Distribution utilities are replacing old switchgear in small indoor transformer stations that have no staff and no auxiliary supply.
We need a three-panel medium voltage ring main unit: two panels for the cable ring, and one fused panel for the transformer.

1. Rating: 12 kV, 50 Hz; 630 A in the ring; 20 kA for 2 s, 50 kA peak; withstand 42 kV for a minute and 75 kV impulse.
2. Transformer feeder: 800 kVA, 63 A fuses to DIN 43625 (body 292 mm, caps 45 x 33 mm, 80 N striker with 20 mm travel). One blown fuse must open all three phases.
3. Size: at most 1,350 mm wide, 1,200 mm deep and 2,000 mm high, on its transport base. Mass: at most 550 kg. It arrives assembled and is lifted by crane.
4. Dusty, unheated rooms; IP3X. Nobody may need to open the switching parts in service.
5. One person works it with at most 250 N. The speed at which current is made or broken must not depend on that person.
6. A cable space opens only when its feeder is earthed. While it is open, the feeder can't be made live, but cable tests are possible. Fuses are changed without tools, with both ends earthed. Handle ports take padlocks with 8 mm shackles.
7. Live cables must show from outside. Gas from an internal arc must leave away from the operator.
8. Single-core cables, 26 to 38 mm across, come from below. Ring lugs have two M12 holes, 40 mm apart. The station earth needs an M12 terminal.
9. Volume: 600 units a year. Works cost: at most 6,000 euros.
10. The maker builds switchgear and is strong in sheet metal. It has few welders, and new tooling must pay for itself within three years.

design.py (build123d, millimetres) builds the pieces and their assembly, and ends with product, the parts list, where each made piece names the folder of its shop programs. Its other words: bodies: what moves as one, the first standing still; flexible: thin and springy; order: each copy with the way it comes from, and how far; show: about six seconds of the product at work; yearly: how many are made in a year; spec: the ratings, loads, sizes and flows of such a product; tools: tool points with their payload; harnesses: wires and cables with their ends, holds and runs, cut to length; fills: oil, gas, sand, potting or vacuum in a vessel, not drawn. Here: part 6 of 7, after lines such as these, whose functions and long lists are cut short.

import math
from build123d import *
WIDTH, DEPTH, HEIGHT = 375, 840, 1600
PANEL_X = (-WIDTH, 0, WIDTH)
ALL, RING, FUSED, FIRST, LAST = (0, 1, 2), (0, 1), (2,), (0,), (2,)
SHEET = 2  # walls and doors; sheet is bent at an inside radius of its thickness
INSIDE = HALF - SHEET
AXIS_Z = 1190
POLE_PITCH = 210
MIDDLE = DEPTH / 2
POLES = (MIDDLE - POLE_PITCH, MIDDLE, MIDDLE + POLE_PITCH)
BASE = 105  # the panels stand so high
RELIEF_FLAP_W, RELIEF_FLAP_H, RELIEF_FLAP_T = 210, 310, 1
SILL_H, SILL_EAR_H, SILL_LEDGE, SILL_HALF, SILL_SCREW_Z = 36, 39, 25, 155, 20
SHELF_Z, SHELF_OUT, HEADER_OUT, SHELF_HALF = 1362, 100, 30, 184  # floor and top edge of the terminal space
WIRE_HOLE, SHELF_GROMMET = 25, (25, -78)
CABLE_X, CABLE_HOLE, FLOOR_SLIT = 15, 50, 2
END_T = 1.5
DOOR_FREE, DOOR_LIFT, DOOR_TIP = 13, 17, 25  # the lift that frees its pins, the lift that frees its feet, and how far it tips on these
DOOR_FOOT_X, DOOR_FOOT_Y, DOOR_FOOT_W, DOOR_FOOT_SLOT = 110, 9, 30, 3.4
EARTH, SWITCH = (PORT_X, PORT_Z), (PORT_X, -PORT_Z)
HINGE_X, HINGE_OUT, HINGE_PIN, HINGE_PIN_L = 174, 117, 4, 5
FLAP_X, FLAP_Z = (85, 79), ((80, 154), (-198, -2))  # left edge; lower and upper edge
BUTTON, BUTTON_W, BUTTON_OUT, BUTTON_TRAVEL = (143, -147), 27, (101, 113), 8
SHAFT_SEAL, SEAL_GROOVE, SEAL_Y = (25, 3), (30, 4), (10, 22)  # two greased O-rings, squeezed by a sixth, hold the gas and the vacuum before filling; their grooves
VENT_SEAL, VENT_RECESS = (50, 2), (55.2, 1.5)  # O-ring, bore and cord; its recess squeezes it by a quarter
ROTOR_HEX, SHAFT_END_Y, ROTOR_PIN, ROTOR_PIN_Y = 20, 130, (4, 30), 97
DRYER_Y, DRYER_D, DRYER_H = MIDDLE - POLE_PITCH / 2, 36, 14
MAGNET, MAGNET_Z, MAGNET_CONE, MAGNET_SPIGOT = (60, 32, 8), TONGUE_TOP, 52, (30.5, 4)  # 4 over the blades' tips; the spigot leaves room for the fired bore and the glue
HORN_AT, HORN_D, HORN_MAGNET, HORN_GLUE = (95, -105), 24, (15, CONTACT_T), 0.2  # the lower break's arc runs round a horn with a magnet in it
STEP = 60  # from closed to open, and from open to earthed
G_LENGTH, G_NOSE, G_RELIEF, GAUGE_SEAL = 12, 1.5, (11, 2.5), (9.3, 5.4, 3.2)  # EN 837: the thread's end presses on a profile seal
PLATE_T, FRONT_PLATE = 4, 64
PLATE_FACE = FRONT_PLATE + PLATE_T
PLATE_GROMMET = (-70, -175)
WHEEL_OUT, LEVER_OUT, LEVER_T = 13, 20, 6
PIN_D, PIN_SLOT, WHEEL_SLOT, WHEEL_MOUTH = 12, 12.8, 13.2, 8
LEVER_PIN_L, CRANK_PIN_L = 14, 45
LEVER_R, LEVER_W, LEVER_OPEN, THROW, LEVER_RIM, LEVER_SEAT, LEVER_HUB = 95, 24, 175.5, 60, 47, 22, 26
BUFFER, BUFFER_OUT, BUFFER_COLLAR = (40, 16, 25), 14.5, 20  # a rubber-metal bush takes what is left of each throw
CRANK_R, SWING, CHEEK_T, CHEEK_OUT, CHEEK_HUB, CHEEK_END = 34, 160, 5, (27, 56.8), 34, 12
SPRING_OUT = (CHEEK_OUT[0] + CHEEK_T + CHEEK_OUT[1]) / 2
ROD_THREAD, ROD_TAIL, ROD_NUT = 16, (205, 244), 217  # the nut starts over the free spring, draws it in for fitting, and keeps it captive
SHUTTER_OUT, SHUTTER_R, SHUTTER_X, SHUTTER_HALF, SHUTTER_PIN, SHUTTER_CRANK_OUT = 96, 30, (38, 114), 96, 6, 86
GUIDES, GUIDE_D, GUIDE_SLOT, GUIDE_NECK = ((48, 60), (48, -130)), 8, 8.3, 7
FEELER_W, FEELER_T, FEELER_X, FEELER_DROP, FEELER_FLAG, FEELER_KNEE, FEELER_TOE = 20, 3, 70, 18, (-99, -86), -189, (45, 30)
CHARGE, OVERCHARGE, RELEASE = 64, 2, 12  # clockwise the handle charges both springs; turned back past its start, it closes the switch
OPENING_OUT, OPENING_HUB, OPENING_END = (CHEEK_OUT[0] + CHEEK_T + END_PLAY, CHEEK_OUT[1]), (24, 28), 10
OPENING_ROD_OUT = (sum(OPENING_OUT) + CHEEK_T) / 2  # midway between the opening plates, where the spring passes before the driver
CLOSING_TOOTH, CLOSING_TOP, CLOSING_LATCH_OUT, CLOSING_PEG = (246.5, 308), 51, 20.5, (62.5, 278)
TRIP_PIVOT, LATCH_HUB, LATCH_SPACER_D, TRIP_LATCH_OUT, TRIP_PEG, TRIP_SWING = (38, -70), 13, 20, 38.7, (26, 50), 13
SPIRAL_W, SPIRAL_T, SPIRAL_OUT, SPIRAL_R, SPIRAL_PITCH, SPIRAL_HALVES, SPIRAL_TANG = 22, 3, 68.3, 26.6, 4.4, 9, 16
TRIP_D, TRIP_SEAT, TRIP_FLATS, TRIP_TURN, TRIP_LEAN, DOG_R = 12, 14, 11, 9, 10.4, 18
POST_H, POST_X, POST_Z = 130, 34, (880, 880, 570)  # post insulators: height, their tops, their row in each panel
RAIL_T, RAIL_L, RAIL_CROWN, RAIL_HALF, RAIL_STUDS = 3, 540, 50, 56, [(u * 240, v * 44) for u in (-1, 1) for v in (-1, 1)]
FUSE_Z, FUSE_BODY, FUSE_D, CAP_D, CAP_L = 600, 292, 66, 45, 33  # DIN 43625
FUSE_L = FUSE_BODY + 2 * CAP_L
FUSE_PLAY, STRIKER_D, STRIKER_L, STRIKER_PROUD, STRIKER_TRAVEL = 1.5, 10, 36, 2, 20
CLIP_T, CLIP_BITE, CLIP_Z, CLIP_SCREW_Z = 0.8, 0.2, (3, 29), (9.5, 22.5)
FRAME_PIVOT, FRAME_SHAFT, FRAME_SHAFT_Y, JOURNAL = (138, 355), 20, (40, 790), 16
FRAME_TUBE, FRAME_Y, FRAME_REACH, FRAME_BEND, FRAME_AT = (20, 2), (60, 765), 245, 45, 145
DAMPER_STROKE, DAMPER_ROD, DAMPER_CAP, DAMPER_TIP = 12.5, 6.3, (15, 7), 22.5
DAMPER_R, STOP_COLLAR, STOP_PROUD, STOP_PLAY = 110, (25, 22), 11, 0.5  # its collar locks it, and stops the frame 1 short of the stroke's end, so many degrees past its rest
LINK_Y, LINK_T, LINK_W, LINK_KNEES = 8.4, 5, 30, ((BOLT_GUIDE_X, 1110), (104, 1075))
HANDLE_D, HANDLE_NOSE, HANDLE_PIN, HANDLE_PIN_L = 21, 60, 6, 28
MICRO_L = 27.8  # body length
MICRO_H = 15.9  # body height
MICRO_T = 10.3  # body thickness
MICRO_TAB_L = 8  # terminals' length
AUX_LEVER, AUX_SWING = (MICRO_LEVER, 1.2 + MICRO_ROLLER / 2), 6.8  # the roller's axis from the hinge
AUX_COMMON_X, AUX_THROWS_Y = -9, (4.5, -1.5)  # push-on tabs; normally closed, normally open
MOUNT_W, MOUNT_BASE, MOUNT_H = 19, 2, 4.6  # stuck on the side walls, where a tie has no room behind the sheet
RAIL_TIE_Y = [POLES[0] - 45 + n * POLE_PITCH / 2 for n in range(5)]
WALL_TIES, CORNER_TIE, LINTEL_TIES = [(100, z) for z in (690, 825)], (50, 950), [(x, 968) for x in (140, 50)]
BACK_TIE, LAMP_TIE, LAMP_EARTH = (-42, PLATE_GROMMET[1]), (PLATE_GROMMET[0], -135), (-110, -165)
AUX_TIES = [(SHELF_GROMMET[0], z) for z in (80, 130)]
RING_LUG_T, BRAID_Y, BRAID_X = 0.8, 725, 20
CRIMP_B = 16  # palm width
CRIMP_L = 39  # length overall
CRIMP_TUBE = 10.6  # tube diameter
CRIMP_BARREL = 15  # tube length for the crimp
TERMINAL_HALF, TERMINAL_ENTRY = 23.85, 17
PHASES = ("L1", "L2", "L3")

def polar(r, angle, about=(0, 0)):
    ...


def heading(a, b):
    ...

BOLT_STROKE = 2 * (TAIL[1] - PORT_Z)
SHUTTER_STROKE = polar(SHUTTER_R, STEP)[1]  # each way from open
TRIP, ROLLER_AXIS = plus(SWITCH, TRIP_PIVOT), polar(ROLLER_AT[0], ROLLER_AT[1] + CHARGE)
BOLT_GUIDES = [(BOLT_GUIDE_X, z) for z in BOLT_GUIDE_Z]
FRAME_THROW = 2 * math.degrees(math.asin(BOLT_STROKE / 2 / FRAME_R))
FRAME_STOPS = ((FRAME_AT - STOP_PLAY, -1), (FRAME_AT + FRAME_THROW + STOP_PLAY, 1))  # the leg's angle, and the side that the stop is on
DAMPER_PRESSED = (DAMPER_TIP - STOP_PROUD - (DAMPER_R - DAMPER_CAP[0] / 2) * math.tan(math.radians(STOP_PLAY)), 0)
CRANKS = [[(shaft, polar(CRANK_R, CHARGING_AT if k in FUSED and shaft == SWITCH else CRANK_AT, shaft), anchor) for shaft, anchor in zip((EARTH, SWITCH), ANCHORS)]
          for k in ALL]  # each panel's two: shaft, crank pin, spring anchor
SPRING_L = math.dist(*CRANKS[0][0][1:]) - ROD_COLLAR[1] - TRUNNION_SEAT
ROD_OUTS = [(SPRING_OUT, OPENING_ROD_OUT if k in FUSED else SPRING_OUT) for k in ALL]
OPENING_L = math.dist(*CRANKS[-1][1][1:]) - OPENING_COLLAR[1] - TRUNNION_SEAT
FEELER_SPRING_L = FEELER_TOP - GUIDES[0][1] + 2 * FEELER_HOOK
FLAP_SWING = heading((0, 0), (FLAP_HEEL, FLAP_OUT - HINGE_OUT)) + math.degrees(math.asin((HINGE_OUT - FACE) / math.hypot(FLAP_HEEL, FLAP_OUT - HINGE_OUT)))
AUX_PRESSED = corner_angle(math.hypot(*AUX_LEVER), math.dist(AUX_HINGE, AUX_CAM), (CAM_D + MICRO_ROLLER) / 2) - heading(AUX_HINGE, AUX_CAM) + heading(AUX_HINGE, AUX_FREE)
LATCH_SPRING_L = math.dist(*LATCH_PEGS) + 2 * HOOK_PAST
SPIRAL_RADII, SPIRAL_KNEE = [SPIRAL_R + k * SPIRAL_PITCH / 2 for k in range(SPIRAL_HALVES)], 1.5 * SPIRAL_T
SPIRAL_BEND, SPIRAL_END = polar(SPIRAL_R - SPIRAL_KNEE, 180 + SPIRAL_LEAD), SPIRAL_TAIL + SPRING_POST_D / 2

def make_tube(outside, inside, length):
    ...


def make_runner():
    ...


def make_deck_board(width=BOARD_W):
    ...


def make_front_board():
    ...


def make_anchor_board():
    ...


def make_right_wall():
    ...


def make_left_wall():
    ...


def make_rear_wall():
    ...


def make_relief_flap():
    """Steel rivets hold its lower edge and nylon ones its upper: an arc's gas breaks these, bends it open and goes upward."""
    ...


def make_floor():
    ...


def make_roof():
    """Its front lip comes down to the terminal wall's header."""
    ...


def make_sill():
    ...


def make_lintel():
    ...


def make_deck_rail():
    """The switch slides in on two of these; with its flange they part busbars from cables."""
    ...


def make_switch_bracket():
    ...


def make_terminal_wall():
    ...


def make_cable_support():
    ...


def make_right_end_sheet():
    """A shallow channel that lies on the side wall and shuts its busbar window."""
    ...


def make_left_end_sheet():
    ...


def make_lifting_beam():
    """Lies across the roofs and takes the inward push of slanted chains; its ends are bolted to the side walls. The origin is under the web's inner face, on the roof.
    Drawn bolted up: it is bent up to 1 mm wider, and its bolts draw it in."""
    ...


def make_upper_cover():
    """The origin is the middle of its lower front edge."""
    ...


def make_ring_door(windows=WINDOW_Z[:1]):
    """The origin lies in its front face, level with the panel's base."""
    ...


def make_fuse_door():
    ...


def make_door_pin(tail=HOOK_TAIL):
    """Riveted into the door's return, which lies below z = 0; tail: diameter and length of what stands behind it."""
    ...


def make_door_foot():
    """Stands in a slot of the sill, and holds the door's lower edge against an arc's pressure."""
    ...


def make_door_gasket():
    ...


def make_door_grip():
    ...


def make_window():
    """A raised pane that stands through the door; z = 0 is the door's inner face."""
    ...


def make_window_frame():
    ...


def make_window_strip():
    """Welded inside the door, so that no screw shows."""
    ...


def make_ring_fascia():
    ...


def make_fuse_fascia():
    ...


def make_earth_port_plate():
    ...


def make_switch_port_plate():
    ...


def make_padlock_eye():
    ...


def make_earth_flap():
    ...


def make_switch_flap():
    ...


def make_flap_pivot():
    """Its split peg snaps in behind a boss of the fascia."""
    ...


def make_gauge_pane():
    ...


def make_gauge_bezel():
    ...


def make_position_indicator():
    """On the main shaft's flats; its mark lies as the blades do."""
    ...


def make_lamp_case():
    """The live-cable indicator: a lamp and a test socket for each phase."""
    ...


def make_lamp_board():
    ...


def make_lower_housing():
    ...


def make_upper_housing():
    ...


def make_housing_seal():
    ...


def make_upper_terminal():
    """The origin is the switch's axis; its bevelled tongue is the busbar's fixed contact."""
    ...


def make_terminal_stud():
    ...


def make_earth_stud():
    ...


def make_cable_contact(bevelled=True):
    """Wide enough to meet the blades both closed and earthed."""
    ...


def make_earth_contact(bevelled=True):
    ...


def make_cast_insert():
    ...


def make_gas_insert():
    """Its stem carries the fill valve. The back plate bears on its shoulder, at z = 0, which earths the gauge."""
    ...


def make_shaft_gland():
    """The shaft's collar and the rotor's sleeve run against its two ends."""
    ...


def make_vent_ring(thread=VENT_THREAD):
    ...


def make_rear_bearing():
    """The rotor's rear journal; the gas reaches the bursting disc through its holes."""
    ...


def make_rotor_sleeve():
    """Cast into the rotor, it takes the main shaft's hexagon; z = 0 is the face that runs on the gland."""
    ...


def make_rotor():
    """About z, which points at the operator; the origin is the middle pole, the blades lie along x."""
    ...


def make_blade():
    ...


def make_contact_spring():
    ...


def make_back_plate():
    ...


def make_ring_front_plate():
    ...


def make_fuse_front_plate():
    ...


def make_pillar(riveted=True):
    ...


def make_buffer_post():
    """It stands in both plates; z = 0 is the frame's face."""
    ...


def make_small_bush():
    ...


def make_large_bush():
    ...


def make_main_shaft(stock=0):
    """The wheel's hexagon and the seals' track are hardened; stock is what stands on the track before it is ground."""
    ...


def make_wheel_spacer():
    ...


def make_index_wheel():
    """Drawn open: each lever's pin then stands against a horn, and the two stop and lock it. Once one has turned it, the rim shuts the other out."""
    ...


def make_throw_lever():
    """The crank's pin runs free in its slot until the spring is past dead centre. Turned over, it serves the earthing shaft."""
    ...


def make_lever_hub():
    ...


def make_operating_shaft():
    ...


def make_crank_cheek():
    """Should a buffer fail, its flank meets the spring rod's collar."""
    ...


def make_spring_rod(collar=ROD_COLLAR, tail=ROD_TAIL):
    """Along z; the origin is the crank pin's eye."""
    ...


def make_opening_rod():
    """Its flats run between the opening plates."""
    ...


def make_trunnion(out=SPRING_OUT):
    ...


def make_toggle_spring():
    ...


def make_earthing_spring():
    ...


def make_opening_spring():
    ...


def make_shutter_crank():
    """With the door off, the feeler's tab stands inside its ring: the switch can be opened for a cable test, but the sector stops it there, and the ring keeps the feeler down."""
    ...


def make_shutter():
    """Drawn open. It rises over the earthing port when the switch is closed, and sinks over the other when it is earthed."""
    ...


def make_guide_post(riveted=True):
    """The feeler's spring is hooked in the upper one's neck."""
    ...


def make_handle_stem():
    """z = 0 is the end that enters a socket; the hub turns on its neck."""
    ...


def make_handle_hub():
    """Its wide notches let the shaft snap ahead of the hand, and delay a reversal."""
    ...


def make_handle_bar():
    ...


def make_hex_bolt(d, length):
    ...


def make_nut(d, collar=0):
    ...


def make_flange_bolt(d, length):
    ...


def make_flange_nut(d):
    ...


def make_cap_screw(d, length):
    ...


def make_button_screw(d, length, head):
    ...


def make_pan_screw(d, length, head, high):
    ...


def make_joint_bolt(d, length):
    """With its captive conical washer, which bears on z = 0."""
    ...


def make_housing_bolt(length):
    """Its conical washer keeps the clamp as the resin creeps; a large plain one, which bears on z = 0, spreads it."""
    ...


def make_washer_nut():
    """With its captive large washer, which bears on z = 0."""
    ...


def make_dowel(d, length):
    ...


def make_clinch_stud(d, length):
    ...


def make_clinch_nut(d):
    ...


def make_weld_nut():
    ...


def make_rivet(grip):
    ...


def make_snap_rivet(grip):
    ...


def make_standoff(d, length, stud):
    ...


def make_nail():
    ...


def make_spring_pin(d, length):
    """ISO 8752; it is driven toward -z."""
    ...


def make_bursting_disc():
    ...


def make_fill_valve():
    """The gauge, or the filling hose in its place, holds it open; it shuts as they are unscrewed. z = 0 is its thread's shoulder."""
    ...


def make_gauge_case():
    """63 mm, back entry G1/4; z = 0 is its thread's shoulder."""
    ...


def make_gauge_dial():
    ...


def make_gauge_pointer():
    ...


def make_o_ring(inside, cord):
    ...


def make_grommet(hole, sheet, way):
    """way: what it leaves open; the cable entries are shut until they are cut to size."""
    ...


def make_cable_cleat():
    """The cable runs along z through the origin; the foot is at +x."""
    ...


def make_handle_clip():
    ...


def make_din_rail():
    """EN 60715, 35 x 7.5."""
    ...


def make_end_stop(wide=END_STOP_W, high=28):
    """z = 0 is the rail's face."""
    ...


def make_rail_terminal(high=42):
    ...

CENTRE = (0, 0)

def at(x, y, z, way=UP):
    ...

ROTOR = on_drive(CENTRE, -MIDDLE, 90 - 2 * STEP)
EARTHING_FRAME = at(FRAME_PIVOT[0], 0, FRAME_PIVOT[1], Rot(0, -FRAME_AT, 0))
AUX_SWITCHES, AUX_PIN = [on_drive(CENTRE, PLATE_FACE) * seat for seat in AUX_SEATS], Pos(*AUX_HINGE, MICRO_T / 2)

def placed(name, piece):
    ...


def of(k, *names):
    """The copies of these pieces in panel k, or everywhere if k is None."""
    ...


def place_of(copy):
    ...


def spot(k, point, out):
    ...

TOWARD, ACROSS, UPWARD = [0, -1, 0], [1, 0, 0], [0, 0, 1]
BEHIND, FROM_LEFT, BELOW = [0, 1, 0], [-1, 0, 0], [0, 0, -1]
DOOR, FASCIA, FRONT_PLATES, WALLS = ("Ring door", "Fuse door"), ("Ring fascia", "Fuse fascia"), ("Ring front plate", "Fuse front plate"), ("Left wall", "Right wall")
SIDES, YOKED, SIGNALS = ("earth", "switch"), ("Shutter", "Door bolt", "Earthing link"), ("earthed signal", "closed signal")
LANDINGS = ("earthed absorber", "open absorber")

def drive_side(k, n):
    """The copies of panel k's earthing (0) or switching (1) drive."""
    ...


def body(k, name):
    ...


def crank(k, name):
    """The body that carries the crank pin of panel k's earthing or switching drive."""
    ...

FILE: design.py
def joints(k):
    def joint(name, kind, where, axis, travel, on="frame", **more):
        return {"name": body(k, name), "type": kind, "on": body(k, on), "moves": body(k, name), "at": where, "axis": axis, "range": travel, **more}

    def hinge(name, point, out, travel, **more):
        return joint(name, "hinge", spot(k, point, out), TOWARD, travel, **more)

    unearthed = {body(k, "earth"): -SWING}
    found = [
        hinge("earth", EARTH, FRONT_PLATE, [-SWING, 0]),
        hinge("switch", SWITCH, FRONT_PLATE, [-SWING, 0], after=unearthed) if k in RING else
        hinge("switch", SWITCH, FRONT_PLATE, [-CHARGE - OVERCHARGE, RELEASE], after={**unearthed, crank(k, "switch"): -CHARGE - OVERCHARGE}, holds_by="hand"),
        hinge("rotor", CENTRE, 0, [-1, 2 * STEP + 1]),
        joint("shutter", "slide", spot(k, GUIDES[0], SHUTTER_OUT), UPWARD, [-1, 2 * SHUTTER_STROKE + 1]),
        joint("feeler", "slide", spot(k, GUIDES[0], SHUTTER_OUT + SHEET), UPWARD, [-FEELER_DROP, DOOR_LIFT + 1]),
        joint("door bolt", "slide", spot(k, BOLT_GUIDES[0], PLATE_T / 2), UPWARD, [-BOLT_STROKE - 1, 1]),
        joint("door", "turn-slide", [PANEL_X[k], DOOR_FOOT_Y, BASE + SILL_H - SHEET / 2 - DOOR_FREE], UPWARD, {"slide": [0, DOOR_LIFT], "turn": [0, DOOR_TIP]}, about=ACROSS,
              after={body(k, "door.slide"): DOOR_FREE}, lifts_off=True, holds_by="hand")]  # shut, it hangs in its keyholes; lifted out of them, it is carried by its grip
    for name, (shaft, pin, anchor), out, flap in zip(SIDES, CRANKS[k], ROD_OUTS[k], FLAP_Z):
        along = polar(1, heading(pin, anchor))
        if shaft == EARTH or k in RING:
            found += [hinge(f"{name} lever", shaft, LEVER_OUT, [-THROW - 1, 1])]
        found += [hinge(f"{name} trunnion", anchor, out, [-1, 21]),
                  joint(f"{name} rod", "slide", spot(k, anchor, out), [along[0], 0, along[1]], [-1, 36], on=f"{name} trunnion"),
                  joint(f"{name} flap", "hinge", spot(k, (HINGE_X, sum(flap) / 2), HINGE_OUT), UPWARD, [0, FLAP_SWING], holds_by="hand")]
    for name, lever, pressed in zip(SIGNALS, of(k, "Auxiliary lever"), (0, AUX_PRESSED)):
        found += [joint(name, "hinge", list((place_of(lever) * AUX_PIN).position), own_way(lever, -1), [-pressed, AUX_SWING - pressed])]
    if k in FUSED:
        found += [hinge("switch crank", SWITCH, OPENING_OUT[0], [-CHARGE - OVERCHARGE, 0]),
                  hinge("switch lever", SWITCH, LEVER_OUT, [-THROW, 0], after={**unearthed, crank(k, "switch"): -CHARGE, body(k, "switch"): RELEASE}),  # the spiral throws it once its latch is lifted
                  hinge("closing latch", TRIP, CLOSING_LATCH_OUT, [0, 8]),
                  hinge("trip rod", TRIP, 0, [-TRIP_TURN - 1, 1]),
                  hinge("trip latch", TRIP, TRIP_LATCH_OUT, [-TRIP_SWING, 1]),
                  joint("button", "slide", spot(k, BUTTON, FRONT_PLATE), BEHIND, [0, BUTTON_TRAVEL]),
                  hinge("cable earth", (FRAME_PIVOT[0], FRAME_PIVOT[1] - AXIS_Z), -FRAME_SHAFT_Y[0], [-STOP_PLAY, FRAME_THROW + STOP_PLAY])]
        found += [joint(name, "slide", list(place_of(rod).position), own_way(rod), [pressed - DAMPER_STROKE, pressed]) for name, rod, pressed in zip(LANDINGS, of(k, "Absorber rod"), DAMPER_PRESSED)]
        found += [joint(f"striker {n}", "slide", [PANEL_X[k], y, BASE + FUSE_Z + FUSE_L], UPWARD, [0, STRIKER_TRAVEL]) for n, y in enumerate(POLES, 1)]
    return found


def stops(k):
    found = [{"joint": body(k, "door.slide"), "at": 0, "between": [of(k, "Door pin")[0], *of(k, "Left wall")]}]
    for n, (name, flap) in enumerate(zip(SIDES, of(k, "Earth flap", "Switch flap"))):
        part = drive_side(k, n)
        ends = dict.fromkeys((-SWING, 0), [part["lever"], part["buffer"]])
        if n and k in FUSED:
            ends = {-CHARGE - OVERCHARGE: [*of(k, "Charging driver"), part["buffer"]], RELEASE: of(k, "Charging driver", "Stop post")}
        found += [{"joint": body(k, name), "at": end, "between": pair} for end, pair in ends.items()]
        found += [{"joint": body(k, f"{name} flap"), "at": FLAP_SWING, "between": [flap, *of(k, *FASCIA)]}]
    return found + [{"joint": body(k, "cable earth"), "at": angle - FRAME_AT, "between": [*of(k, "Earthing frame"), collar]} for collar, (angle, _) in zip(of(k, "Stop collar"), FRAME_STOPS)]


def loops(k):
    return [{"between": [body(k, f"{name} rod"), crank(k, name)], "at": spot(k, pin, out), "axis": TOWARD} for name, (_, pin, _), out in zip(SIDES, CRANKS[k], ROD_OUTS[k])]


def followers(k):
    def follower(name, copies, **how):
        return {"joint": body(k, name), "between": copies, **how}

    earth, switch, jaws = drive_side(k, 0), drive_side(k, 1), of(k, "Yoke jaw")
    found = [follower("earth lever", [earth["lever"], earth["pin"]], pushed=True), follower("door bolt", [jaws[2], *of(k, "Link pin")], toward=-1)]
    if k in FUSED:
        found += [follower("cable earth", [*of(k, "Link screw"), jaws[4]], toward=1),
                  *[follower(name, [rod, *of(k, "Earthing frame")], toward=1) for name, rod in zip(LANDINGS, of(k, "Absorber rod"))],
                  follower("closing latch", of(k, "Latch peg")[:1] + of(k, "Charging driver"), toward=-1),
                  follower("trip rod", of(k, "Trip comb", "Fuse striker"), toward=1),
                  follower("trip latch", of(k, "Trip latch", "Latch roller", "Button stem", "Dog pin"), toward=1)]
    else:
        found += [follower("switch lever", [switch["lever"], switch["pin"]], pushed=True)]
    return found + [follower("rotor", of(k, "Index wheel", "Lever pin"), pushed=True),
                    follower("shutter", jaws[:1] + of(k, "Shutter pin"), toward=-1),
                    follower("feeler", of(k, "Door feeler", "Door grip"), toward=-1),
                    *[follower(name, [lever, *of(k, "Signal cam")], toward=-1) for name, lever in zip(SIGNALS, of(k, "Auxiliary lever"))]]


def springs(k):
    def spring(copy, start, end, first, last):
        return {"copy": copy, "from": [body(k, start), list((place_of(copy) * Pos(*first)).position)], "to": [body(k, end), list((place_of(copy) * Pos(*last)).position)]}

    def coil(copy, length, start, end):
        return spring(copy, start, end, (0, 0, 0), (0, 0, length))

    found = [coil(drive_side(k, n)["spring"], OPENING_L if n and k in FUSED else SPRING_L, f"{name} rod", f"{name} trunnion") for n, name in enumerate(SIDES)]
    found += [coil(*of(k, "Feeler spring"), FEELER_SPRING_L, "frame", "feeler")]
    if k in FUSED:
        found += [coil("Latch spring-1", LATCH_SPRING_L, "closing latch", "trip latch"), coil("Button spring-1", BUTTON_OUT[0] - PLATE_FACE, "frame", "button"),
                  spring("Closing spring-1", "switch crank", "switch lever", (-SPIRAL_TANG, 0, SPIRAL_W / 2), (SPIRAL_RADII[-1], SPIRAL_END, SPIRAL_W / 2))]
    return found


# ---- What holds
def shared_out(copies, hosts, how):
    """Joins each copy to its host; the hosts take equal shares, in order."""
    return [[copy, hosts[n * len(hosts) // len(copies)], how] for n, copy in enumerate(copies)]


def joins(k):
    end_wall = ["Left wall" if k in FIRST else "Right wall"]
    table = [
        ("press", WALLS, "Wall nut", "Floor stud", "Deck stud"), ("press", ["Right wall"], "Rail stud", "Bearer stud", "Stop stud"), ("press", ["Floor"], "Support stud"),
        ("press", ["Terminal wall"], "Cover nut"), ("press", end_wall, "End sheet nut"), ("weld", end_wall, "Lug nut"),
        ("glue", ["Right wall"], "Tie mount"), ("snap", ["DIN rail"], "Rail terminal", "End stop"),
        ("snap", ["Rear wall"], "Shear rivet"), ("snap", ["Relief flap"], "Shear rivet"),
        ("press", ["Handle stem"], "Handle pin"), ("weld", ["Handle hub"], "Handle bar"), ("clamp", ["Handle bar", "Handle stem"], "Handle clip"),
        ("stake", DOOR, "Door pin"), ("weld", DOOR, "Window strip", "Door foot"), ("glue", DOOR, "Door gasket"),
        ("glue", FASCIA, "Earth port plate", "Switch port plate"), ("press", FASCIA, "Padlock eye"), ("snap", FASCIA, "Flap pivot"),
        ("overmould", ["Lower housing"], "Terminal stud", "Earth stud", "Face insert", "Gas insert", "Shaft gland", "Vent ring"), ("overmould", ["Upper housing"], "Upper terminal"),
        ("overmould", ["Rotor"], "Rotor sleeve"), ("press", ["Rotor pin"], "Rotor sleeve", "Main shaft"),
        ("overmould", ["Post insulator"], "Foot insert", "Head insert", "Coupling capacitor", "Tap arrester", "Tap insert"),
        ("solder", ["Tap insert"], "Coupling capacitor", "Tap arrester"), ("solder", ["Foot insert"], "Tap arrester"),
        ("glue", ["Upper housing"], "Arc magnet"), ("glue", ["Cable contact"], "Horn magnet"), ("glue", ["Lower housing"], "Desiccant"),
        ("stake", ["Back plate"], "Pillar", "Stop post"), ("stake", FRONT_PLATES, "Guide post"),
        ("press", ["Back plate"], "Rear bush", "Buffer post"), ("press", ["Buffer post"], "Buffer"), ("press", FRONT_PLATES, "Main bush", "Front bush"),
        ("press", ["Main shaft"], "Shutter crank", "Position indicator"), ("press", ["Shutter crank"], "Shutter pin"), ("press", ["Door bolt"], "Bolt guide pin"),
        ("press", ["Crank hub"], "Opening plate", "Front opening plate"), ("press", ["Roller pin"], "Opening plate", "Front opening plate", "Latch roller"),
        ("weld", ["Closing plate"], "Spring post"), ("snap", ["Crank hub"], "Spiral circlip"), ("press", ["Closing latch", "Trip latch"], "Latch peg"),
        ("press", ["Trip shaft"], "Trip dog", "Trip rod pin"), ("press", ["Trip dog"], "Dog pin"),
        ("glue", ["Trip rod"], "Trip comb"), ("glue", ["Gauge case"], "Gauge dial"), ("press", ["Gauge case"], "Gauge pointer"),
        ("press", ["Button stem"], "Trip button"), ("weld", ["Earthing shaft"], "Earthing frame"), ("solder", ["Earthing frame"], "Earthing pin")]
    found = [join for how, hosts, *names in table for name in names for join in shared_out(of(k, name), of(k, *hosts), how)]
    for n in (0, 1):
        part = drive_side(k, n)
        found += shared_out(of(k, "Charging driver") if n and k in FUSED else part["cheeks"], [part["shaft"]], "weld") + shared_out(part["cheeks"], [part["pin"]], "press")
        found += [[part["finger"], part["lever"], "press"], [part["hub"], part["lever"], "press"]]
    found += shared_out(of(k, "Link pin"), of(k, "Throw lever")[:1], "press")
    found += [[jaw, of(k, *YOKED)[n // 2], "weld"] for n, jaw in enumerate(of(k, "Yoke jaw"))]
    return found + [[clip, fuse, "clamp"] for clip, fuse in zip(of(k, "Fuse clip"), 2 * of(k, "Fuse"))]


# ---- Order of assembly
def put(copies, way, travel):
    return [{"put": copies, "from": way, "travel": travel}] if copies else []


def lead(copies, *path, **more):
    return [{"put": copies, "path": [list(move) for move in path], **more}] if copies else []


def own_way(copy, sign=1):
    return [round(sign * part, 4) + 0 for part in place_of(copy).z_axis.direction]


def fit(copies, travel=30, *onward):
    """Each along its own axis, from its head's side; a negative travel brings it from the other. onward: the rest of its way out."""
    ways = {}
    for copy in copies:
        ways.setdefault(tuple(own_way(copy, math.copysign(1, travel))), []).append(copy)
    if onward:
        return [step for way, alike in ways.items() for step in lead(alike, Vector(way) * abs(travel), *onward)]
    return [step for way, alike in ways.items() for step in put(alike, list(way), abs(travel))]


def group(name, first, *steps):
    return [{"group": name, "steps": [{"put": first}, *sum(steps, [])]}]


def switch_steps(k):
    """The sealed switch of panel k, as a group; it is evacuated, filled and leak-tested before it goes into its cubicle."""
    def here(*names):
        return of(k, *names)

    lower, upper, rotor = (body(k, name) for name in ("lower half", "upper half", "bladed rotor"))
    along, contacts = list(ROTOR.x_axis.direction), [body(k, f"cable contact {phase}") for phase in PHASES]
    return [
        *group(lower, here("Terminal stud", "Earth stud", "Face insert", "Gas insert", "Shaft gland", "Vent ring"), put(here("Lower housing"), UPWARD, 250)),  # cast round them
        *group(upper, here("Upper terminal"), put(here("Upper housing"), UPWARD, 250), put(here("Arc magnet"), BELOW, 60)),
        *group(rotor, here("Rotor sleeve"), put(here("Rotor"), BEHIND, 60), put(here("Blade"), along, 130), fit(here("Contact spring")), fit(here("Blade screw"), 42, 80 * ROTOR.y_axis.direction),
               fit(here("Blade nut"))),
        *[step for name, contact, magnet in zip(contacts, here("Cable contact"), here("Horn magnet")) for step in group(name, [contact], fit([magnet]))],
        *group(body(k, "sealed switch"), ["@" + lower], *[put(["@" + name], UPWARD, 200) for name in contacts], put(here("Earth contact", "Desiccant"), UPWARD, 200),
               fit(here("Contact screw"), 20), put(["@" + rotor], UPWARD, 150), fit(here("Rear bearing"), 70), fit(here("Vent seal")), fit(here("Bursting disc"), 60),
               *[fit([seal], -30) for seal in here("Shaft seal")], fit(here("Main shaft"), 140), fit(here("Rotor pin"), 80), put(here("Housing seal"), UPWARD, 20),
               put(["@" + upper], UPWARD, 60), fit(here("Housing bolt"), 45), fit(here("Housing nut"), 15), fit(here("Gauge seal")[:1]), fit(here("Fill valve")),
               put(here("Earth link"), FROM_LEFT, 60), fit(here("Earth link bolt")))]


def drive_groups(k):
    def here(*names):
        return of(k, *names)

    found = group(body(k, "back plate"), here("Back plate"), fit(here("Rear bush", "Pillar", "Stop post", "Buffer post") + here("Plate grommet")[:1]))
    found += group(body(k, "front plate"), here(*FRONT_PLATES), fit(here("Main bush", "Front bush", "Guide post", "Lamp standoff", "Fascia standoff") + here("Plate grommet")[1:]))
    found += group(body(k, "shutter crank"), here("Shutter crank"), fit(here("Shutter pin")))
    for n, slide in enumerate(here(*YOKED)):
        guides = put(here("Bolt guide pin"), BEHIND, 20) if slide in here("Door bolt") else []
        found += group(body(k, YOKED[n].lower()), [slide], put(here("Yoke jaw")[2 * n:2 * n + 2], TOWARD if guides else BEHIND, 20), guides)
    if k in FUSED:
        found += group("closing latch", here("Closing latch"), fit(here("Latch peg")[:1]))
        found += group("trip latch", here("Trip latch"), fit(here("Latch peg")[1:]))
        found += group("opening crank", here("Crank hub"), *[fit([copy], -40) for copy in here("Front opening plate", "Roller pin", "Latch roller", "Opening plate")])
    for n, name in enumerate(SIDES):
        part = drive_side(k, n)
        extras = fit(here("Spring post")) if n else put(here("Link pin")[:1], BEHIND, 20)
        found += group(body(k, f"{name} lever"), [part["lever"]], extras, put([part["hub"], part["finger"]], BEHIND, 20))
        plates = [*here("Charging driver"), "@opening crank"] if n and k in FUSED else part["cheeks"]
        found += group(body(k, f"{name} crank"), [part["shaft"]], *[put([plate], TOWARD, 80) for plate in plates], fit([part["rod"]], 50), fit([part["pin"]], 80),
                       fit([part["spring"]], 220), put([part["trunnion"]], own_way(part["rod"]), 70), fit([part["nut"]]))
    return found


def trip_gear_steps(k):
    """The trip rod and the closing latch, and the link that must be hung before them."""
    def here(*names):
        return of(k, *names)

    out = (0, 0, -100), (-80, 0, 0), (0, 0, -200)
    return [
        *lead(here("Link spacer"), (0, 20, 0), *out), *lead(["@" + body(k, "earthing link")], (0, 12, 0), *out), *lead(here("Link clip"), (15, 0, 0), (0, 10, 0), *out),
        *lead(["@trip rod"], (-15, 0, 0), (0, 0, -120), (-110, 0, 0), (0, -800, 0)), *fit(here("Trip shaft"), 150), *fit(here("Trip rod pin"), 30, (-120, 0, -100)),
        *put(["@closing latch"], TOWARD, 90)]


def trip_latch_steps(k):
    return [*put(of(k, "Latch spacer", "Latch spring"), TOWARD, 70), *put(["@trip latch"], TOWARD, 90), *fit(of(k, "Trip dog"), 90), *fit(of(k, "Button stem", "Dog pin"), 110)]


def drive_steps(k):
    def here(*names):
        return of(k, *names)

    def built(*names):
        return ["@" + body(k, name) for name in names]

    return [
        *put(built("back plate"), TOWARD, 120), *fit(here("Face bolt", "Plate screw")), *fit(here("Index wheel"), 100), *fit(here("Wheel spacer"), 100),
        *[step for name in built("door bolt", "earth lever", "switch lever", "earth crank") for step in put([name], TOWARD, 130)], *fit(here("Buffer"), 70),
        *(trip_gear_steps(k) if k in FUSED else []), *put(built("switch crank"), TOWARD, 130), *(trip_latch_steps(k) if k in FUSED else []),
        *put(built("front plate"), TOWARD, 70), *fit(here("Pillar bolt")), *fit(here("Closing spring")), *fit(here("Spiral circlip")),
        *fit(here("Button spring"), 50), *fit(here("Trip button") + here("Gauge seal")[1:]), *put(here("Gauge case", "Gauge dial", "Gauge pointer"), TOWARD, 50),
        *fit(here("Signal cam"), 45), *[step for pair in zip(here("Auxiliary switch"), here("Auxiliary lever")) for step in put(list(pair), TOWARD, 45)],
        *fit(here("Auxiliary screw", "Lamp earth screw")),
        *put(built("shutter crank"), TOWARD, 20), *put(built("shutter"), TOWARD, 30), *put(here("Door feeler"), TOWARD, 110), *put(here("Guide clip"), FROM_LEFT, 15),
        *put(here("Feeler spring"), FROM_LEFT, 30), *fit(here("Position indicator"))]


def front_groups(k):
    def here(*names):
        return of(k, *names)

    found = []
    for n, flap in enumerate(here("Earth flap", "Switch flap")):
        low, high = here("Flap pivot")[2 * n:2 * n + 2]
        found += group(body(k, f"{SIDES[n]} flap"), [flap], put([low], BELOW, 15), put([high], UPWARD, 15))
    return found + [
        *group(body(k, "fascia"), here(*FASCIA), fit(here("Earth port plate", "Switch port plate", "Gauge pane")), fit(here("Padlock eye"), -130), fit(here("Gauge bezel")),
               fit(here("Bezel screw"))),
        *group(body(k, "lamps"), here("Lamp case"), fit(here("Lamp board"), -20), fit(here("Board screw"))),
        *group(body(k, "door"), here(*DOOR), put(here("Window strip", "Door foot"), BEHIND, 40), fit(here("Door pin")), put(here("Door gasket", "Window"), BEHIND, 40),
               put(here("Window frame"), BEHIND, 30), fit(here("Window screw")), put(here("Door grip"), UPWARD, 20), fit(here("Grip rivet"))),
        *group(body(k, "terminal wall"), here("Terminal wall"), fit(here("Cover nut", "Shelf grommet", "DIN rail")), fit(here("DIN rail rivet")),
               *[fit([terminal]) for terminal in here("Rail terminal", "End stop")])]


def panel_steps(k):
    def here(*names):
        return of(k, *names)

    def built(*names):
        return ["@" + body(k, name) for name in names]

    found = switch_steps(k) + drive_groups(k) + front_groups(k)
    for wall in WALLS:
        fittings = [copy for copy, host, _ in joins(k) if host in here(wall)]
        found += group(body(k, wall.lower()), here(wall), fit([copy for copy in fittings if "stud" not in copy], 5), fit([copy for copy in fittings if "stud" in copy], -15))
    found += group(body(k, "cable support"), here("Cable support"), put(here("Cable cleat"), FROM_LEFT, 25), fit(here("Cleat bolt"), 20))
    found += group(body(k, "floor"), here("Floor"), fit(here("Support stud"), -15), fit(here("Cable grommet")))
    posts = [body(k, f"post {n}") for n in (1, 2, 3)]
    for post, tap, *soldered, head, resin in zip(posts, *map(here, ("Tap insert", "Coupling capacitor", "Tap arrester", "Foot insert", "Head insert", "Post insulator"))):
        found += group(post, [tap], *[put([copy], TOWARD, 30) for copy in soldered], fit([head], -30), fit([resin], 150))
    found += group(body(k, "insulators"), here("Insulator rail"), *[put(["@" + post], FROM_LEFT, 20) for post in posts], fit(here("Post foot bolt", "Tap screw")))
    holders, earthing, down = [], [], (0, 0, -400)
    if k in FUSED:
        rear, trip = here("Bearer")
        absorbers = [put(list(pair), own_way(pair[0], -1), 60) for pair in zip(here("Shock absorber"), here("Absorber rod"))]
        found += group("stop bearer", here("Stop bearer"), *absorbers, fit(here("Stop collar"), 40))
        found += group("trip rod", here("Trip rod"), fit(here("Trip comb")), put([trip], BEHIND, 20))
        found += group("earthing frame", here("Earthing frame"), fit(here("Earthing pin"), 30), put(here("Earthing shaft"), [-part for part in EARTHING_FRAME.x_axis.direction], 30),
                       put(["@stop bearer"], TOWARD, 80), put([rear], BEHIND, 20), fit(here("Earthing crank")), fit(here("Crank bolt")))
        earthing = lead(["@earthing frame"], (-13.5, 0, 0), (-55, 0, -42), (0, 0, -115), (0, -850, 0))
        earthing += fit(here("Stop nut"), 30, (0, -60, 0)) + fit(here("Bearer nut"), 15, (0, 0, -110), (-220, 0, 0))
        earthing += fit(here("Link screw")) + fit(here("Link nut"), 15, (-120, 0, 0), (0, -80, 0))
        for n, (clip, bar) in enumerate(zip(here("Fuse clip"), here("Lower fuse bar", "Upper fuse bar"))):
            shield = put(here("Fuse shield")[n:n + 1], UPWARD, 120) + fit(here("Shield screw")[2 * n:2 * n + 2])
            screws = here("Fuse clip screw")[2 * n:2 * n + 2]
            found += group(f"fuse holder {n + 1}", [bar], put([clip], own_way(screws[0]), 20), fit(screws), shield)
            holders += lead([f"@fuse holder {n + 1}"], *([] if shield else [(0, 0, -30), (0, 70, 0), (0, 0, -100)]), (-100, 0, 0), (0, -820, 0))
    return found + group(
        body(k, "panel"), built("floor"), lead(built("left wall"), (0, 0, -10.3), (-60, 0, 0)), put(here("Lintel"), BEHIND, 30), fit(here("Lintel rivet")[:2]),
        lead(built("right wall"), (0, 0, -10.3), (60, 0, 0)), fit(here("Floor nut")), fit(here("Lintel rivet")[2:]), put(here("Rear wall"), BEHIND, 20), fit(here("Rear rivet")),
        put(here("Switch bracket", "Earth riser"), UPWARD, HEIGHT), fit(here("Bracket rivet")), put(here("Relief flap"), BEHIND, 20), fit(here("Relief rivet", "Shear rivet")),
        *[lead([rail], (u * 60, 0, 0), (0, 0, 450)) for rail, u in zip(here("Deck rail"), (1, -1))], fit(here("Deck nut")),
        put(built("sealed switch"), TOWARD, DEPTH + 10), fit(here("Heel bolt"), 30, down), fit(here("Heel nut"), 20, down), fit(here("Riser bolt")), fit(here("Riser nut"), 20, down),
        drive_steps(k), put(built("terminal wall"), TOWARD, 130), fit(here("Terminal wall rivet")),
        lead(built("insulators"), (-135, 0, 0), (0, 0, -60), (0, -750, 0)), fit(here("Rail nut"), 150), lead(here("Ring dropper"), (-60, 0, -110), (0, -750, 0)), holders,
        lead(here("Earthing jaw"), (0, 0, -130), (0, -750, 0)), fit(here("Dropper bolt"), 32, (-70, 0, 0), down), fit(here("Post head bolt"), 100, (0, -750, 0)), earthing,
        lead(built("cable support"), (0, 0, 15), (0, -750, 0)), fit(here("Support nut")), put(here("Sill"), TOWARD, 30), fit(here("Sill screw")),
        put(built("fascia"), TOWARD, 120), fit(here("Fascia screw")), *[put(built(name), TOWARD, 40) for name in ("earth flap", "switch flap", "lamps")], fit(here("Lamp case screw")))


def line_up_steps():
    def every(*names):
        return of(None, *names)

    found = group("handle", every("Handle hub"), fit(every("Handle bar")), put(every("Handle stem"), BEHIND, 60), put(every("Handle pin"), ACROSS, 40))
    found += group("left end", every("Left end sheet"), put(every("Handle clip"), FROM_LEFT, 40), fit(every("Handle clip rivet")))
    found += [{"put": every("Runner")}, *put(every("Front board", "Deck board", "Anchor board"), UPWARD, 20), *fit(every("Nail"), 60)]
    for k in ALL:
        found += put(["@" + body(k, "panel")], UPWARD, HEIGHT + 100) + [step for copy in of(k, "Tie bolt", "Tie nut") for step in fit([copy], 80)]
        found += fit(of(k, "Coach screw")[:2], 60, (50, 0, 0)) + fit(of(k, "Coach screw")[2:], 60, (-50, 0, 0))
    found += [*put(every("Busbar"), ACROSS, 1000), *fit(every("Busbar bolt")), *put(every("Earth spacer"), TOWARD, DEPTH), *put(every("Earth bar"), ACROSS, 1200),
              *fit(every("Earth bar bolt"), 40), *fit(every("Earth bar nut")), *lead(every("Braid nut"), (0, 0, 120), (0, -DEPTH - 30, 0))]
    for on_shaft, on_bar in (every("Braid lug"), every("Braid bolt")):
        found += fit([on_shaft], 30, (-150, 0, -70), (0, -800, 0)) + fit([on_bar], 30, (0, 0, 120), (0, -DEPTH, 0))
    found += put(["@left end"], FROM_LEFT, 70) + put(every("Right end sheet"), ACROSS, 70)
    found += put(every("Earth terminal nut"), FROM_LEFT, 40) + fit(every("Earth terminal bolt"))
    found += [*fit(every("End screw")), *put(["@handle"], FROM_LEFT, 40), *put(every("Roof"), UPWARD, 20), *fit(every("Roof screw")),
              *put(every("Lifting beam"), UPWARD, 170), *fit(every("Lug bolt"), 45), *put(every("Upper cover"), TOWARD, 120), *fit(every("Cover screw"))]
    for fuse, striker, y in zip(every("Fuse"), every("Fuse striker"), POLES):
        found += lead([fuse, striker], (0, 0, 40), (-100, 0, 0), (0, 0, -60), (0, -750, 0), turn={"at": [PANEL_X[-1], y, BASE + FUSE_Z + CAP_L / 2], "axis": ACROSS, "angle": 9})
    for k in ALL:
        found += lead(["@" + body(k, "door")], (0, 0, DOOR_LIFT), (0, -150, 0), aside={of(k, "Door feeler")[0]: [0, 0, DOOR_LIFT]})
    return found


# ---- Wiring
def in_panel(k, x, y, z):
    return [PANEL_X[k] + x, y, BASE + z]


def wire_end(by, copy, place, **more):
    """At the origin of place; the wire leaves along its x."""
    return {"on": copy, "by": by, "at": list(place.position), "out": list(place.x_axis.direction), **more}


def ring_lug(d, copy, screw):
    return wire_end(f"ring M{d}", copy, place_of(screw) * Pos(0, 0, -RING_LUG_T), row=own_way(screw))


def tie(copy, point, along):
    return {"tie": copy, "at": point, "along": along}


def lamp_harness(k):
    """From the capacitors' taps inside the rail, along the lintel, through both plates of the drive, to the lamp board."""
    (rail, lintel, plate, corner, *mounts), lie, bay = of(k, "Insulator rail", "Lintel", *FRONT_PLATES, "Tie mount"), 2, POLE_PITCH / 2 + 2
    rail_x, rail_z = (POST_X + POST_H + INSIDE) / 2, POST_Z[k] + (RAIL_CROWN - RAIL_T) / 2 - lie
    bench = {"after": of(k, "Tap screw")[-1]}  # the rail is wired before it goes in
    ends = {phase: ring_lug(4, tap, screw) | bench for phase, tap, screw in zip(PHASES, of(k, "Tap insert"), of(k, "Tap screw"))}
    ends |= {"earth": ring_lug(4, plate, of(k, "Lamp earth screw")[0]), "board": {"board": of(k, "Lamp board")[0], "ref": "J1", "out": BEHIND}}
    holds = {f"rail {n}": tie(rail, in_panel(k, rail_x, y, rail_z), TOWARD) | bench for n, y in enumerate(RAIL_TIE_Y, 1)}
    holds |= {f"lintel {n}": tie(lintel, in_panel(k, x, 2 * SHEET + lie, z), FROM_LEFT) for n, (x, z) in enumerate(LINTEL_TIES, 1) if k in RING or n > 1}
    holds |= {f"wall {n}": tie(mount, in_panel(k, INSIDE - MOUNT_H - lie, *point), UPWARD) for n, (mount, point) in enumerate(zip(mounts, WALL_TIES), 1)}
    holds["corner"] = tie(corner, in_panel(k, INSIDE - MOUNT_H - lie, *CORNER_TIE), TOWARD)
    holds["back"] = tie(of(k, "Back plate")[0], spot(k, BACK_TIE, -lie), FROM_LEFT)
    holds["plate"] = tie(plate, spot(k, LAMP_TIE, PLATE_FACE + lie), UPWARD)
    behind_link = in_panel(k, LINK_KNEES[1][0] - 20, 28, LINTEL_TIES[0][1])
    grommets = [spot(k, PLATE_GROMMET, out) for out in (-8, SPRING_OUT, PLATE_FACE + 8)]
    mouth = in_panel(k, rail_x, MIDDLE - RAIL_L / 2 - 12, rail_z)
    trunk = [["rail 1", 150, mouth, "wall 1", 137, "wall 2", 145, "corner"], ["corner", 150, behind_link, "lintel 2"]] if k in FUSED else [["rail 1", 137, mouth, "corner", 75, "lintel 1", 92, "lintel 2"]]
    trunk += [["lintel 2", 109, "back", 145, *grommets, "plate"]]
    taps = [[phase, 63, f"rail {2 * n + 1}"] for n, phase in enumerate(PHASES)]
    along_rail = [[f"rail {n + 1}", bay, f"rail {n}"] for n in range(1, len(RAIL_TIE_Y))]
    wires = [[phase, f"{phase}.1", f"board.{n}", f"AWG24 PTFE 600 V {colour}", 0.001] for n, (phase, colour) in enumerate(zip(PHASES, ("brown", "black", "grey")), 1)]
    return {"name": body(k, "lamps"), "after": of(k, "Rail nut")[0], "ends": ends, "holds": holds,
            "runs": [*taps, *along_rail, *[{"via": run, "cover": "braid", "dressed": behind_link in run} for run in trunk], ["earth", 45, "plate", 125, "board"]],
            "wires": [*wires, ["PE", "earth.1", "board.4", "AWG24 PTFE 600 V green-yellow"]]}


def signal_harness(k):
    """Both changeover contacts, up the front plate and through the shelf to the rail terminals."""
    plate, lie = of(k, *FRONT_PLATES)[0], 4
    tabs = {"common": at(AUX_COMMON_X, -(MICRO_H + MICRO_TAB_L) / 2, MICRO_T / 2, Rot(0, 0, -90))}
    tabs |= {name: at((MICRO_L + MICRO_TAB_L) / 2, y, MICRO_T / 2) for name, y in zip(("break", "make"), AUX_THROWS_Y)}
    contacts = {f"{signal.split()[0]} {name}": wire_end("spade 4.8", switch, place_of(switch) * place) for signal, switch in zip(SIGNALS, of(k, "Auxiliary switch")) for name, place in tabs.items()}
    terminals = {f"X{n}": wire_end("ferrule", terminal, place_of(terminal) * at(0, -TERMINAL_HALF, TERMINAL_ENTRY, Rot(0, 0, -90))) for n, terminal in enumerate(of(k, "Rail terminal"), 1)}
    holds = {f"plate {n}": tie(plate, spot(k, point, PLATE_FACE + lie), UPWARD) for n, point in enumerate(AUX_TIES, 1)}
    holds["fan"] = {"at": in_panel(k, *SHELF_GROMMET, SHELF_Z + 20), "along": UPWARD}
    runs = [[contact, length, "plate 1"] for contact, length in zip(contacts, (125, 65, 70, 100, 60, 55))] + [{"via": ["plate 1", 52, "plate 2", 65, "fan"], "cover": "braid"}]
    runs += [["fan", length, terminal] for terminal, length in zip(terminals, (105, 100, 100, 100, 95, 95))]
    return {"name": body(k, "signals"), "after": of(k, "Terminal wall rivet")[0], "ends": contacts | terminals, "holds": holds, "runs": runs,
            "wires": [[contact, f"{contact}.1", f"{terminal}.1", "1 mm2 black", 1] for contact, terminal in zip(contacts, terminals)]}


def earthing_braid():
    home = Pos(CRIMP_L - CRIMP_B / 2 - CRIMP_BARREL, 0, CRIMP_TUBE / 2)
    ends = {name: wire_end("ring M8", seat, place_of(lug) * home, drawn=lug) for name, seat, lug in zip(("shaft", "bar"), of(None, "Earthing shaft", "Earth bar"), of(None, "Braid lug"))}
    return {"name": "earthing braid", "after": "Braid bolt-2", "ends": ends, "holds": {}, "runs": [["shaft", 305, "bar"]], "wires": [["PE", "shaft.1", "bar.1", "35 mm2 flex green-yellow"]]}


if __name__ == "__main__":
    assembly = Compound(children=[
        *placed("Runner", make_runner()),  # Runner
        *placed("Front board", make_front_board()),  # Front board
        *placed("Deck board", make_deck_board()),  # Deck board
        *placed("Anchor board", make_anchor_board()),  # Anchor board
        *placed("Nail", make_nail()),  # Nail
        *placed("Coach screw", make_hex_bolt(8, 20)),  # Coach screw
        *placed("Left wall", make_left_wall()),  # Left wall
        *placed("Right wall", make_right_wall()),  # Right wall
        *placed("Wall nut", make_clinch_nut(6)),  # Wall nut
        *placed("Floor", make_floor()),  # Floor
        *placed("Floor stud", make_clinch_stud(6, 12)),  # Floor stud
        *placed("Floor nut", make_flange_nut(6)),  # Floor nut
        *placed("Rear wall", make_rear_wall()),  # Rear wall
        *placed("Rear rivet", make_rivet(2 * SHEET)),  # Rear rivet
        *placed("Relief flap", make_relief_flap()),  # Relief flap

        *placed("Relief rivet", make_rivet(SHEET + RELIEF_FLAP_T)),  # Relief rivet
        *placed("Shear rivet", make_snap_rivet(SHEET + RELIEF_FLAP_T)),  # Shear rivet
        *placed("Switch bracket", make_switch_bracket()),  # Switch bracket
        *placed("Bracket rivet", make_rivet(2 * SHEET)),  # Bracket rivet
        *placed("Lintel", make_lintel()),  # Lintel
        *placed("Lintel rivet", make_rivet(2 * SHEET)),  # Lintel rivet
        *placed("Sill", make_sill()),  # Sill
        *placed("Sill screw", make_button_screw(6, 10, 10.5)),  # Sill screw
        *placed("Deck rail", make_deck_rail()),  # Deck rail
        *placed("Deck stud", make_clinch_stud(6, 12)),  # Deck stud
        *placed("Deck nut", make_flange_nut(6)),  # Deck nut
        *placed("Roof", make_roof()),  # Roof
        *placed("Roof screw", make_button_screw(6, 10, 10.5)),  # Roof screw
        *placed("Tie bolt", make_flange_bolt(6, 16)),  # Tie bolt
        *placed("Tie nut", make_flange_nut(6)),  # Tie nut
        *placed("Cable support", make_cable_support()),  # Cable support
        *placed("Support stud", make_clinch_stud(6, 12)),  # Support stud
        *placed("Support nut", make_flange_nut(6)),  # Support nut
        *placed("Cable cleat", make_cable_cleat()),  # Cable cleat
        *placed("Cleat bolt", make_flange_bolt(6, 16)),  # Cleat bolt
        *placed("Cable grommet", make_grommet(CABLE_HOLE, SHEET, 0)),  # Cable grommet
        *placed("Terminal wall", make_terminal_wall()),  # Terminal wall
        *placed("Terminal wall rivet", make_rivet(2 * SHEET)),  # Terminal wall rivet
        *placed("Shelf grommet", make_grommet(WIRE_HOLE, SHEET, 19)),  # Shelf grommet
        *placed("DIN rail", make_din_rail()),  # DIN rail
        *placed("DIN rail rivet", make_rivet(SHEET + RELIEF_FLAP_T)),  # DIN rail rivet
        *placed("Rail terminal", make_rail_terminal()),  # Rail terminal
        *placed("End stop", make_end_stop()),  # End stop
        *placed("Upper cover", make_upper_cover()),  # Upper cover
        *placed("Cover nut", make_clinch_nut(5)),  # Cover nut
        *placed("Cover screw", make_button_screw(5, 12, 9.5)),  # Cover screw
        *placed("Left end sheet", make_left_end_sheet()),  # Left end sheet
        *placed("Right end sheet", make_right_end_sheet()),  # Right end sheet
        *placed("End sheet nut", make_clinch_nut(6)),  # End sheet nut
        *placed("End screw", make_button_screw(6, 10, 10.5)),  # End screw
        *placed("Lifting beam", make_lifting_beam()),  # Lifting beam
        *placed("Lug bolt", make_joint_bolt(10, 25)),  # Lug bolt
        *placed("Lug nut", make_weld_nut()),  # Lug nut
        *placed("Handle stem", make_handle_stem()),  # Handle stem
        *placed("Handle hub", make_handle_hub()),  # Handle hub
        *placed("Handle bar", make_handle_bar()),  # Handle bar
        *placed("Handle pin", make_dowel(HANDLE_PIN, HANDLE_PIN_L)),  # Handle pin
        *placed("Handle clip", make_handle_clip()),  # Handle clip
        *placed("Handle clip rivet", make_rivet(END_T + CLIP_T)),  # Handle clip rivet
        *placed("Ring door", make_ring_door()),  # Ring door
        *placed("Fuse door", make_fuse_door()),  # Fuse door
        *placed("Door pin", make_door_pin()),  # Door pin
        *placed("Door foot", make_door_foot()),  # Door foot
        *placed("Door gasket", make_door_gasket()),  # Door gasket
        *placed("Door grip", make_door_grip()),  # Door grip
        *placed("Grip rivet", make_rivet(2 * SHEET)),  # Grip rivet
        *placed("Window", make_window()),  # Window
        *placed("Window frame", make_window_frame()),  # Window frame
        *placed("Window strip", make_window_strip()),  # Window strip
        *placed("Window screw", make_pan_screw(4, 5, 8, 3.1)),  # Window screw
        *placed("Ring fascia", make_ring_fascia()),  # Ring fascia
        *placed("Fuse fascia", make_fuse_fascia()),  # Fuse fascia
        *placed("Fascia standoff", make_standoff(5, 30, 8)),  # Fascia standoff
        *placed("Fascia screw", make_pan_screw(5, 10, 9.5, 3.7)),  # Fascia screw
        *placed("Earth port plate", make_earth_port_plate()),  # Earth port plate
        *placed("Switch port plate", make_switch_port_plate()),  # Switch port plate
        *placed("Padlock eye", make_padlock_eye()),  # Padlock eye
        *placed("Earth flap", make_earth_flap()),  # Earth flap
        *placed("Switch flap", make_switch_flap()),  # Switch flap
        *placed("Flap pivot", make_flap_pivot()),  # Flap pivot
        *placed("Gauge pane", make_gauge_pane()),  # Gauge pane
        *placed("Gauge bezel", make_gauge_bezel()),  # Gauge bezel
        *placed("Bezel screw", make_pan_screw(2.9, 9.5, 5.5, 2.4)),  # Bezel screw
        *placed("Position indicator", make_position_indicator()),  # Position indicator
        *placed("Lamp case", make_lamp_case()),  # Lamp case
        *placed("Lamp board", make_lamp_board()),  # Lamp board
        *placed("Board screw", make_pan_screw(2.9, 6.5, 5.5, 2.4)),  # Board screw
        *placed("Lamp standoff", make_standoff(4, 35, 8)),  # Lamp standoff
        *placed("Lamp case screw", make_pan_screw(4, 16, 8, 3.1)),  # Lamp case screw
        *placed("Lower housing", make_lower_housing()),  # Lower housing
        *placed("Upper housing", make_upper_housing()),  # Upper housing
        *placed("Housing seal", make_housing_seal()),  # Housing seal
        *placed("Housing bolt", make_housing_bolt(45)),  # Housing bolt
        *placed("Housing nut", make_washer_nut()),  # Housing nut
        *placed("Heel bolt", make_joint_bolt(8, 30)),  # Heel bolt
        *placed("Heel nut", make_washer_nut()),  # Heel nut
        *placed("Upper terminal", make_upper_terminal()),  # Upper terminal
        *placed("Arc magnet", make_tube(*MAGNET)),  # Arc magnet
        *placed("Terminal stud", make_terminal_stud()),  # Terminal stud
        *placed("Earth stud", make_earth_stud()),  # Earth stud
        *placed("Cable contact", make_cable_contact()),  # Cable contact
        *placed("Horn magnet", make_tube(HORN_MAGNET[0], 0, HORN_MAGNET[1])),  # Horn magnet
        *placed("Earth contact", make_earth_contact()),  # Earth contact
        *placed("Contact screw", make_joint_bolt(8, 20)),  # Contact screw
        *placed("Face insert", make_cast_insert()),  # Face insert
        *placed("Gas insert", make_gas_insert()),  # Gas insert
        *placed("Shaft gland", make_shaft_gland()),  # Shaft gland
        *placed("Shaft seal", make_o_ring(*SHAFT_SEAL)),  # Shaft seal
        *placed("Vent ring", make_vent_ring()),  # Vent ring
        *placed("Rear bearing", make_rear_bearing()),  # Rear bearing
        *placed("Vent seal", make_o_ring(*VENT_SEAL)),  # Vent seal
        *placed("Bursting disc", make_bursting_disc()),  # Bursting disc
        *placed("Desiccant", make_dowel(DRYER_D, DRYER_H)),  # Desiccant
        *placed("Rotor", make_rotor()),  # Rotor
        *placed("Rotor sleeve", make_rotor_sleeve()),  # Rotor sleeve
        *placed("Rotor pin", make_spring_pin(*ROTOR_PIN)),  # Rotor pin
        *placed("Blade", make_blade()),  # Blade
        *placed("Contact spring", make_contact_spring()),  # Contact spring
        *placed("Blade screw", make_cap_screw(6, 40)),  # Blade screw
        *placed("Blade nut", make_nut(6, 1.8)),  # Blade nut
        *placed("Main shaft", make_main_shaft()),  # Main shaft
        *placed("Gauge seal", make_tube(*GAUGE_SEAL)),  # Gauge seal
        *placed("Fill valve", make_fill_valve()),  # Fill valve
        *placed("Gauge case", make_gauge_case()),  # Gauge case
        *placed("Gauge dial", make_gauge_dial()),  # Gauge dial
        *placed("Gauge pointer", make_gauge_pointer()),  # Gauge pointer
        *placed("Back plate", make_back_plate()),  # Back plate
        *placed("Face bolt", make_hex_bolt(10, 20)),  # Face bolt
        *placed("Plate screw", make_button_screw(6, 12, 10.5)),  # Plate screw
        *placed("Plate grommet", make_grommet(WIRE_HOLE, PLATE_T, 19)),  # Plate grommet
        *placed("Ring front plate", make_ring_front_plate()),  # Ring front plate
        *placed("Fuse front plate", make_fuse_front_plate()),  # Fuse front plate
        *placed("Pillar", make_pillar()),  # Pillar
        *placed("Pillar bolt", make_hex_bolt(8, 16)),  # Pillar bolt
        *placed("Buffer post", make_buffer_post()),  # Buffer post
        *placed("Buffer", make_tube(*BUFFER)),  # Buffer
        *placed("Rear bush", make_small_bush()),  # Rear bush
        *placed("Main bush", make_small_bush()),  # Main bush
        *placed("Front bush", make_large_bush()),  # Front bush
        *placed("Index wheel", make_index_wheel()),  # Index wheel
        *placed("Wheel spacer", make_wheel_spacer()),  # Wheel spacer
        *placed("Throw lever", make_throw_lever()),  # Throw lever
        *placed("Lever hub", make_lever_hub()),  # Lever hub
        *placed("Lever pin", make_dowel(PIN_D, LEVER_PIN_L)),  # Lever pin
        *placed("Operating shaft", make_operating_shaft()),  # Operating shaft
        *placed("Crank cheek", make_crank_cheek()),  # Crank cheek
        *placed("Crank pin", make_dowel(PIN_D, CRANK_PIN_L)),  # Crank pin
        *placed("Spring rod", make_spring_rod()),  # Spring rod
        *placed("Opening rod", make_opening_rod()),  # Opening rod
        *placed("Rod nut", make_nut(ROD_THREAD, 4.8)),  # Rod nut
        *placed("Toggle spring", make_toggle_spring()),  # Toggle spring
        *placed("Earthing spring", make_earthing_spring()),  # Earthing spring
        *placed("Opening spring", make_opening_spring()),  # Opening spring
        *placed("Trunnion", make_trunnion()),  # Trunnion
        *placed("Opening trunnion", make_trunnion(OPENING_ROD_OUT)),  # Opening trunnion
        *placed("Shutter crank", make_shutter_crank()),  # Shutter crank
        *placed("Shutter pin", make_dowel(SHUTTER_PIN, 10)),  # Shutter pin
        *placed("Shutter", make_shutter()),  # Shutter
        *placed("Guide post", make_guide_post()),  # Guide post
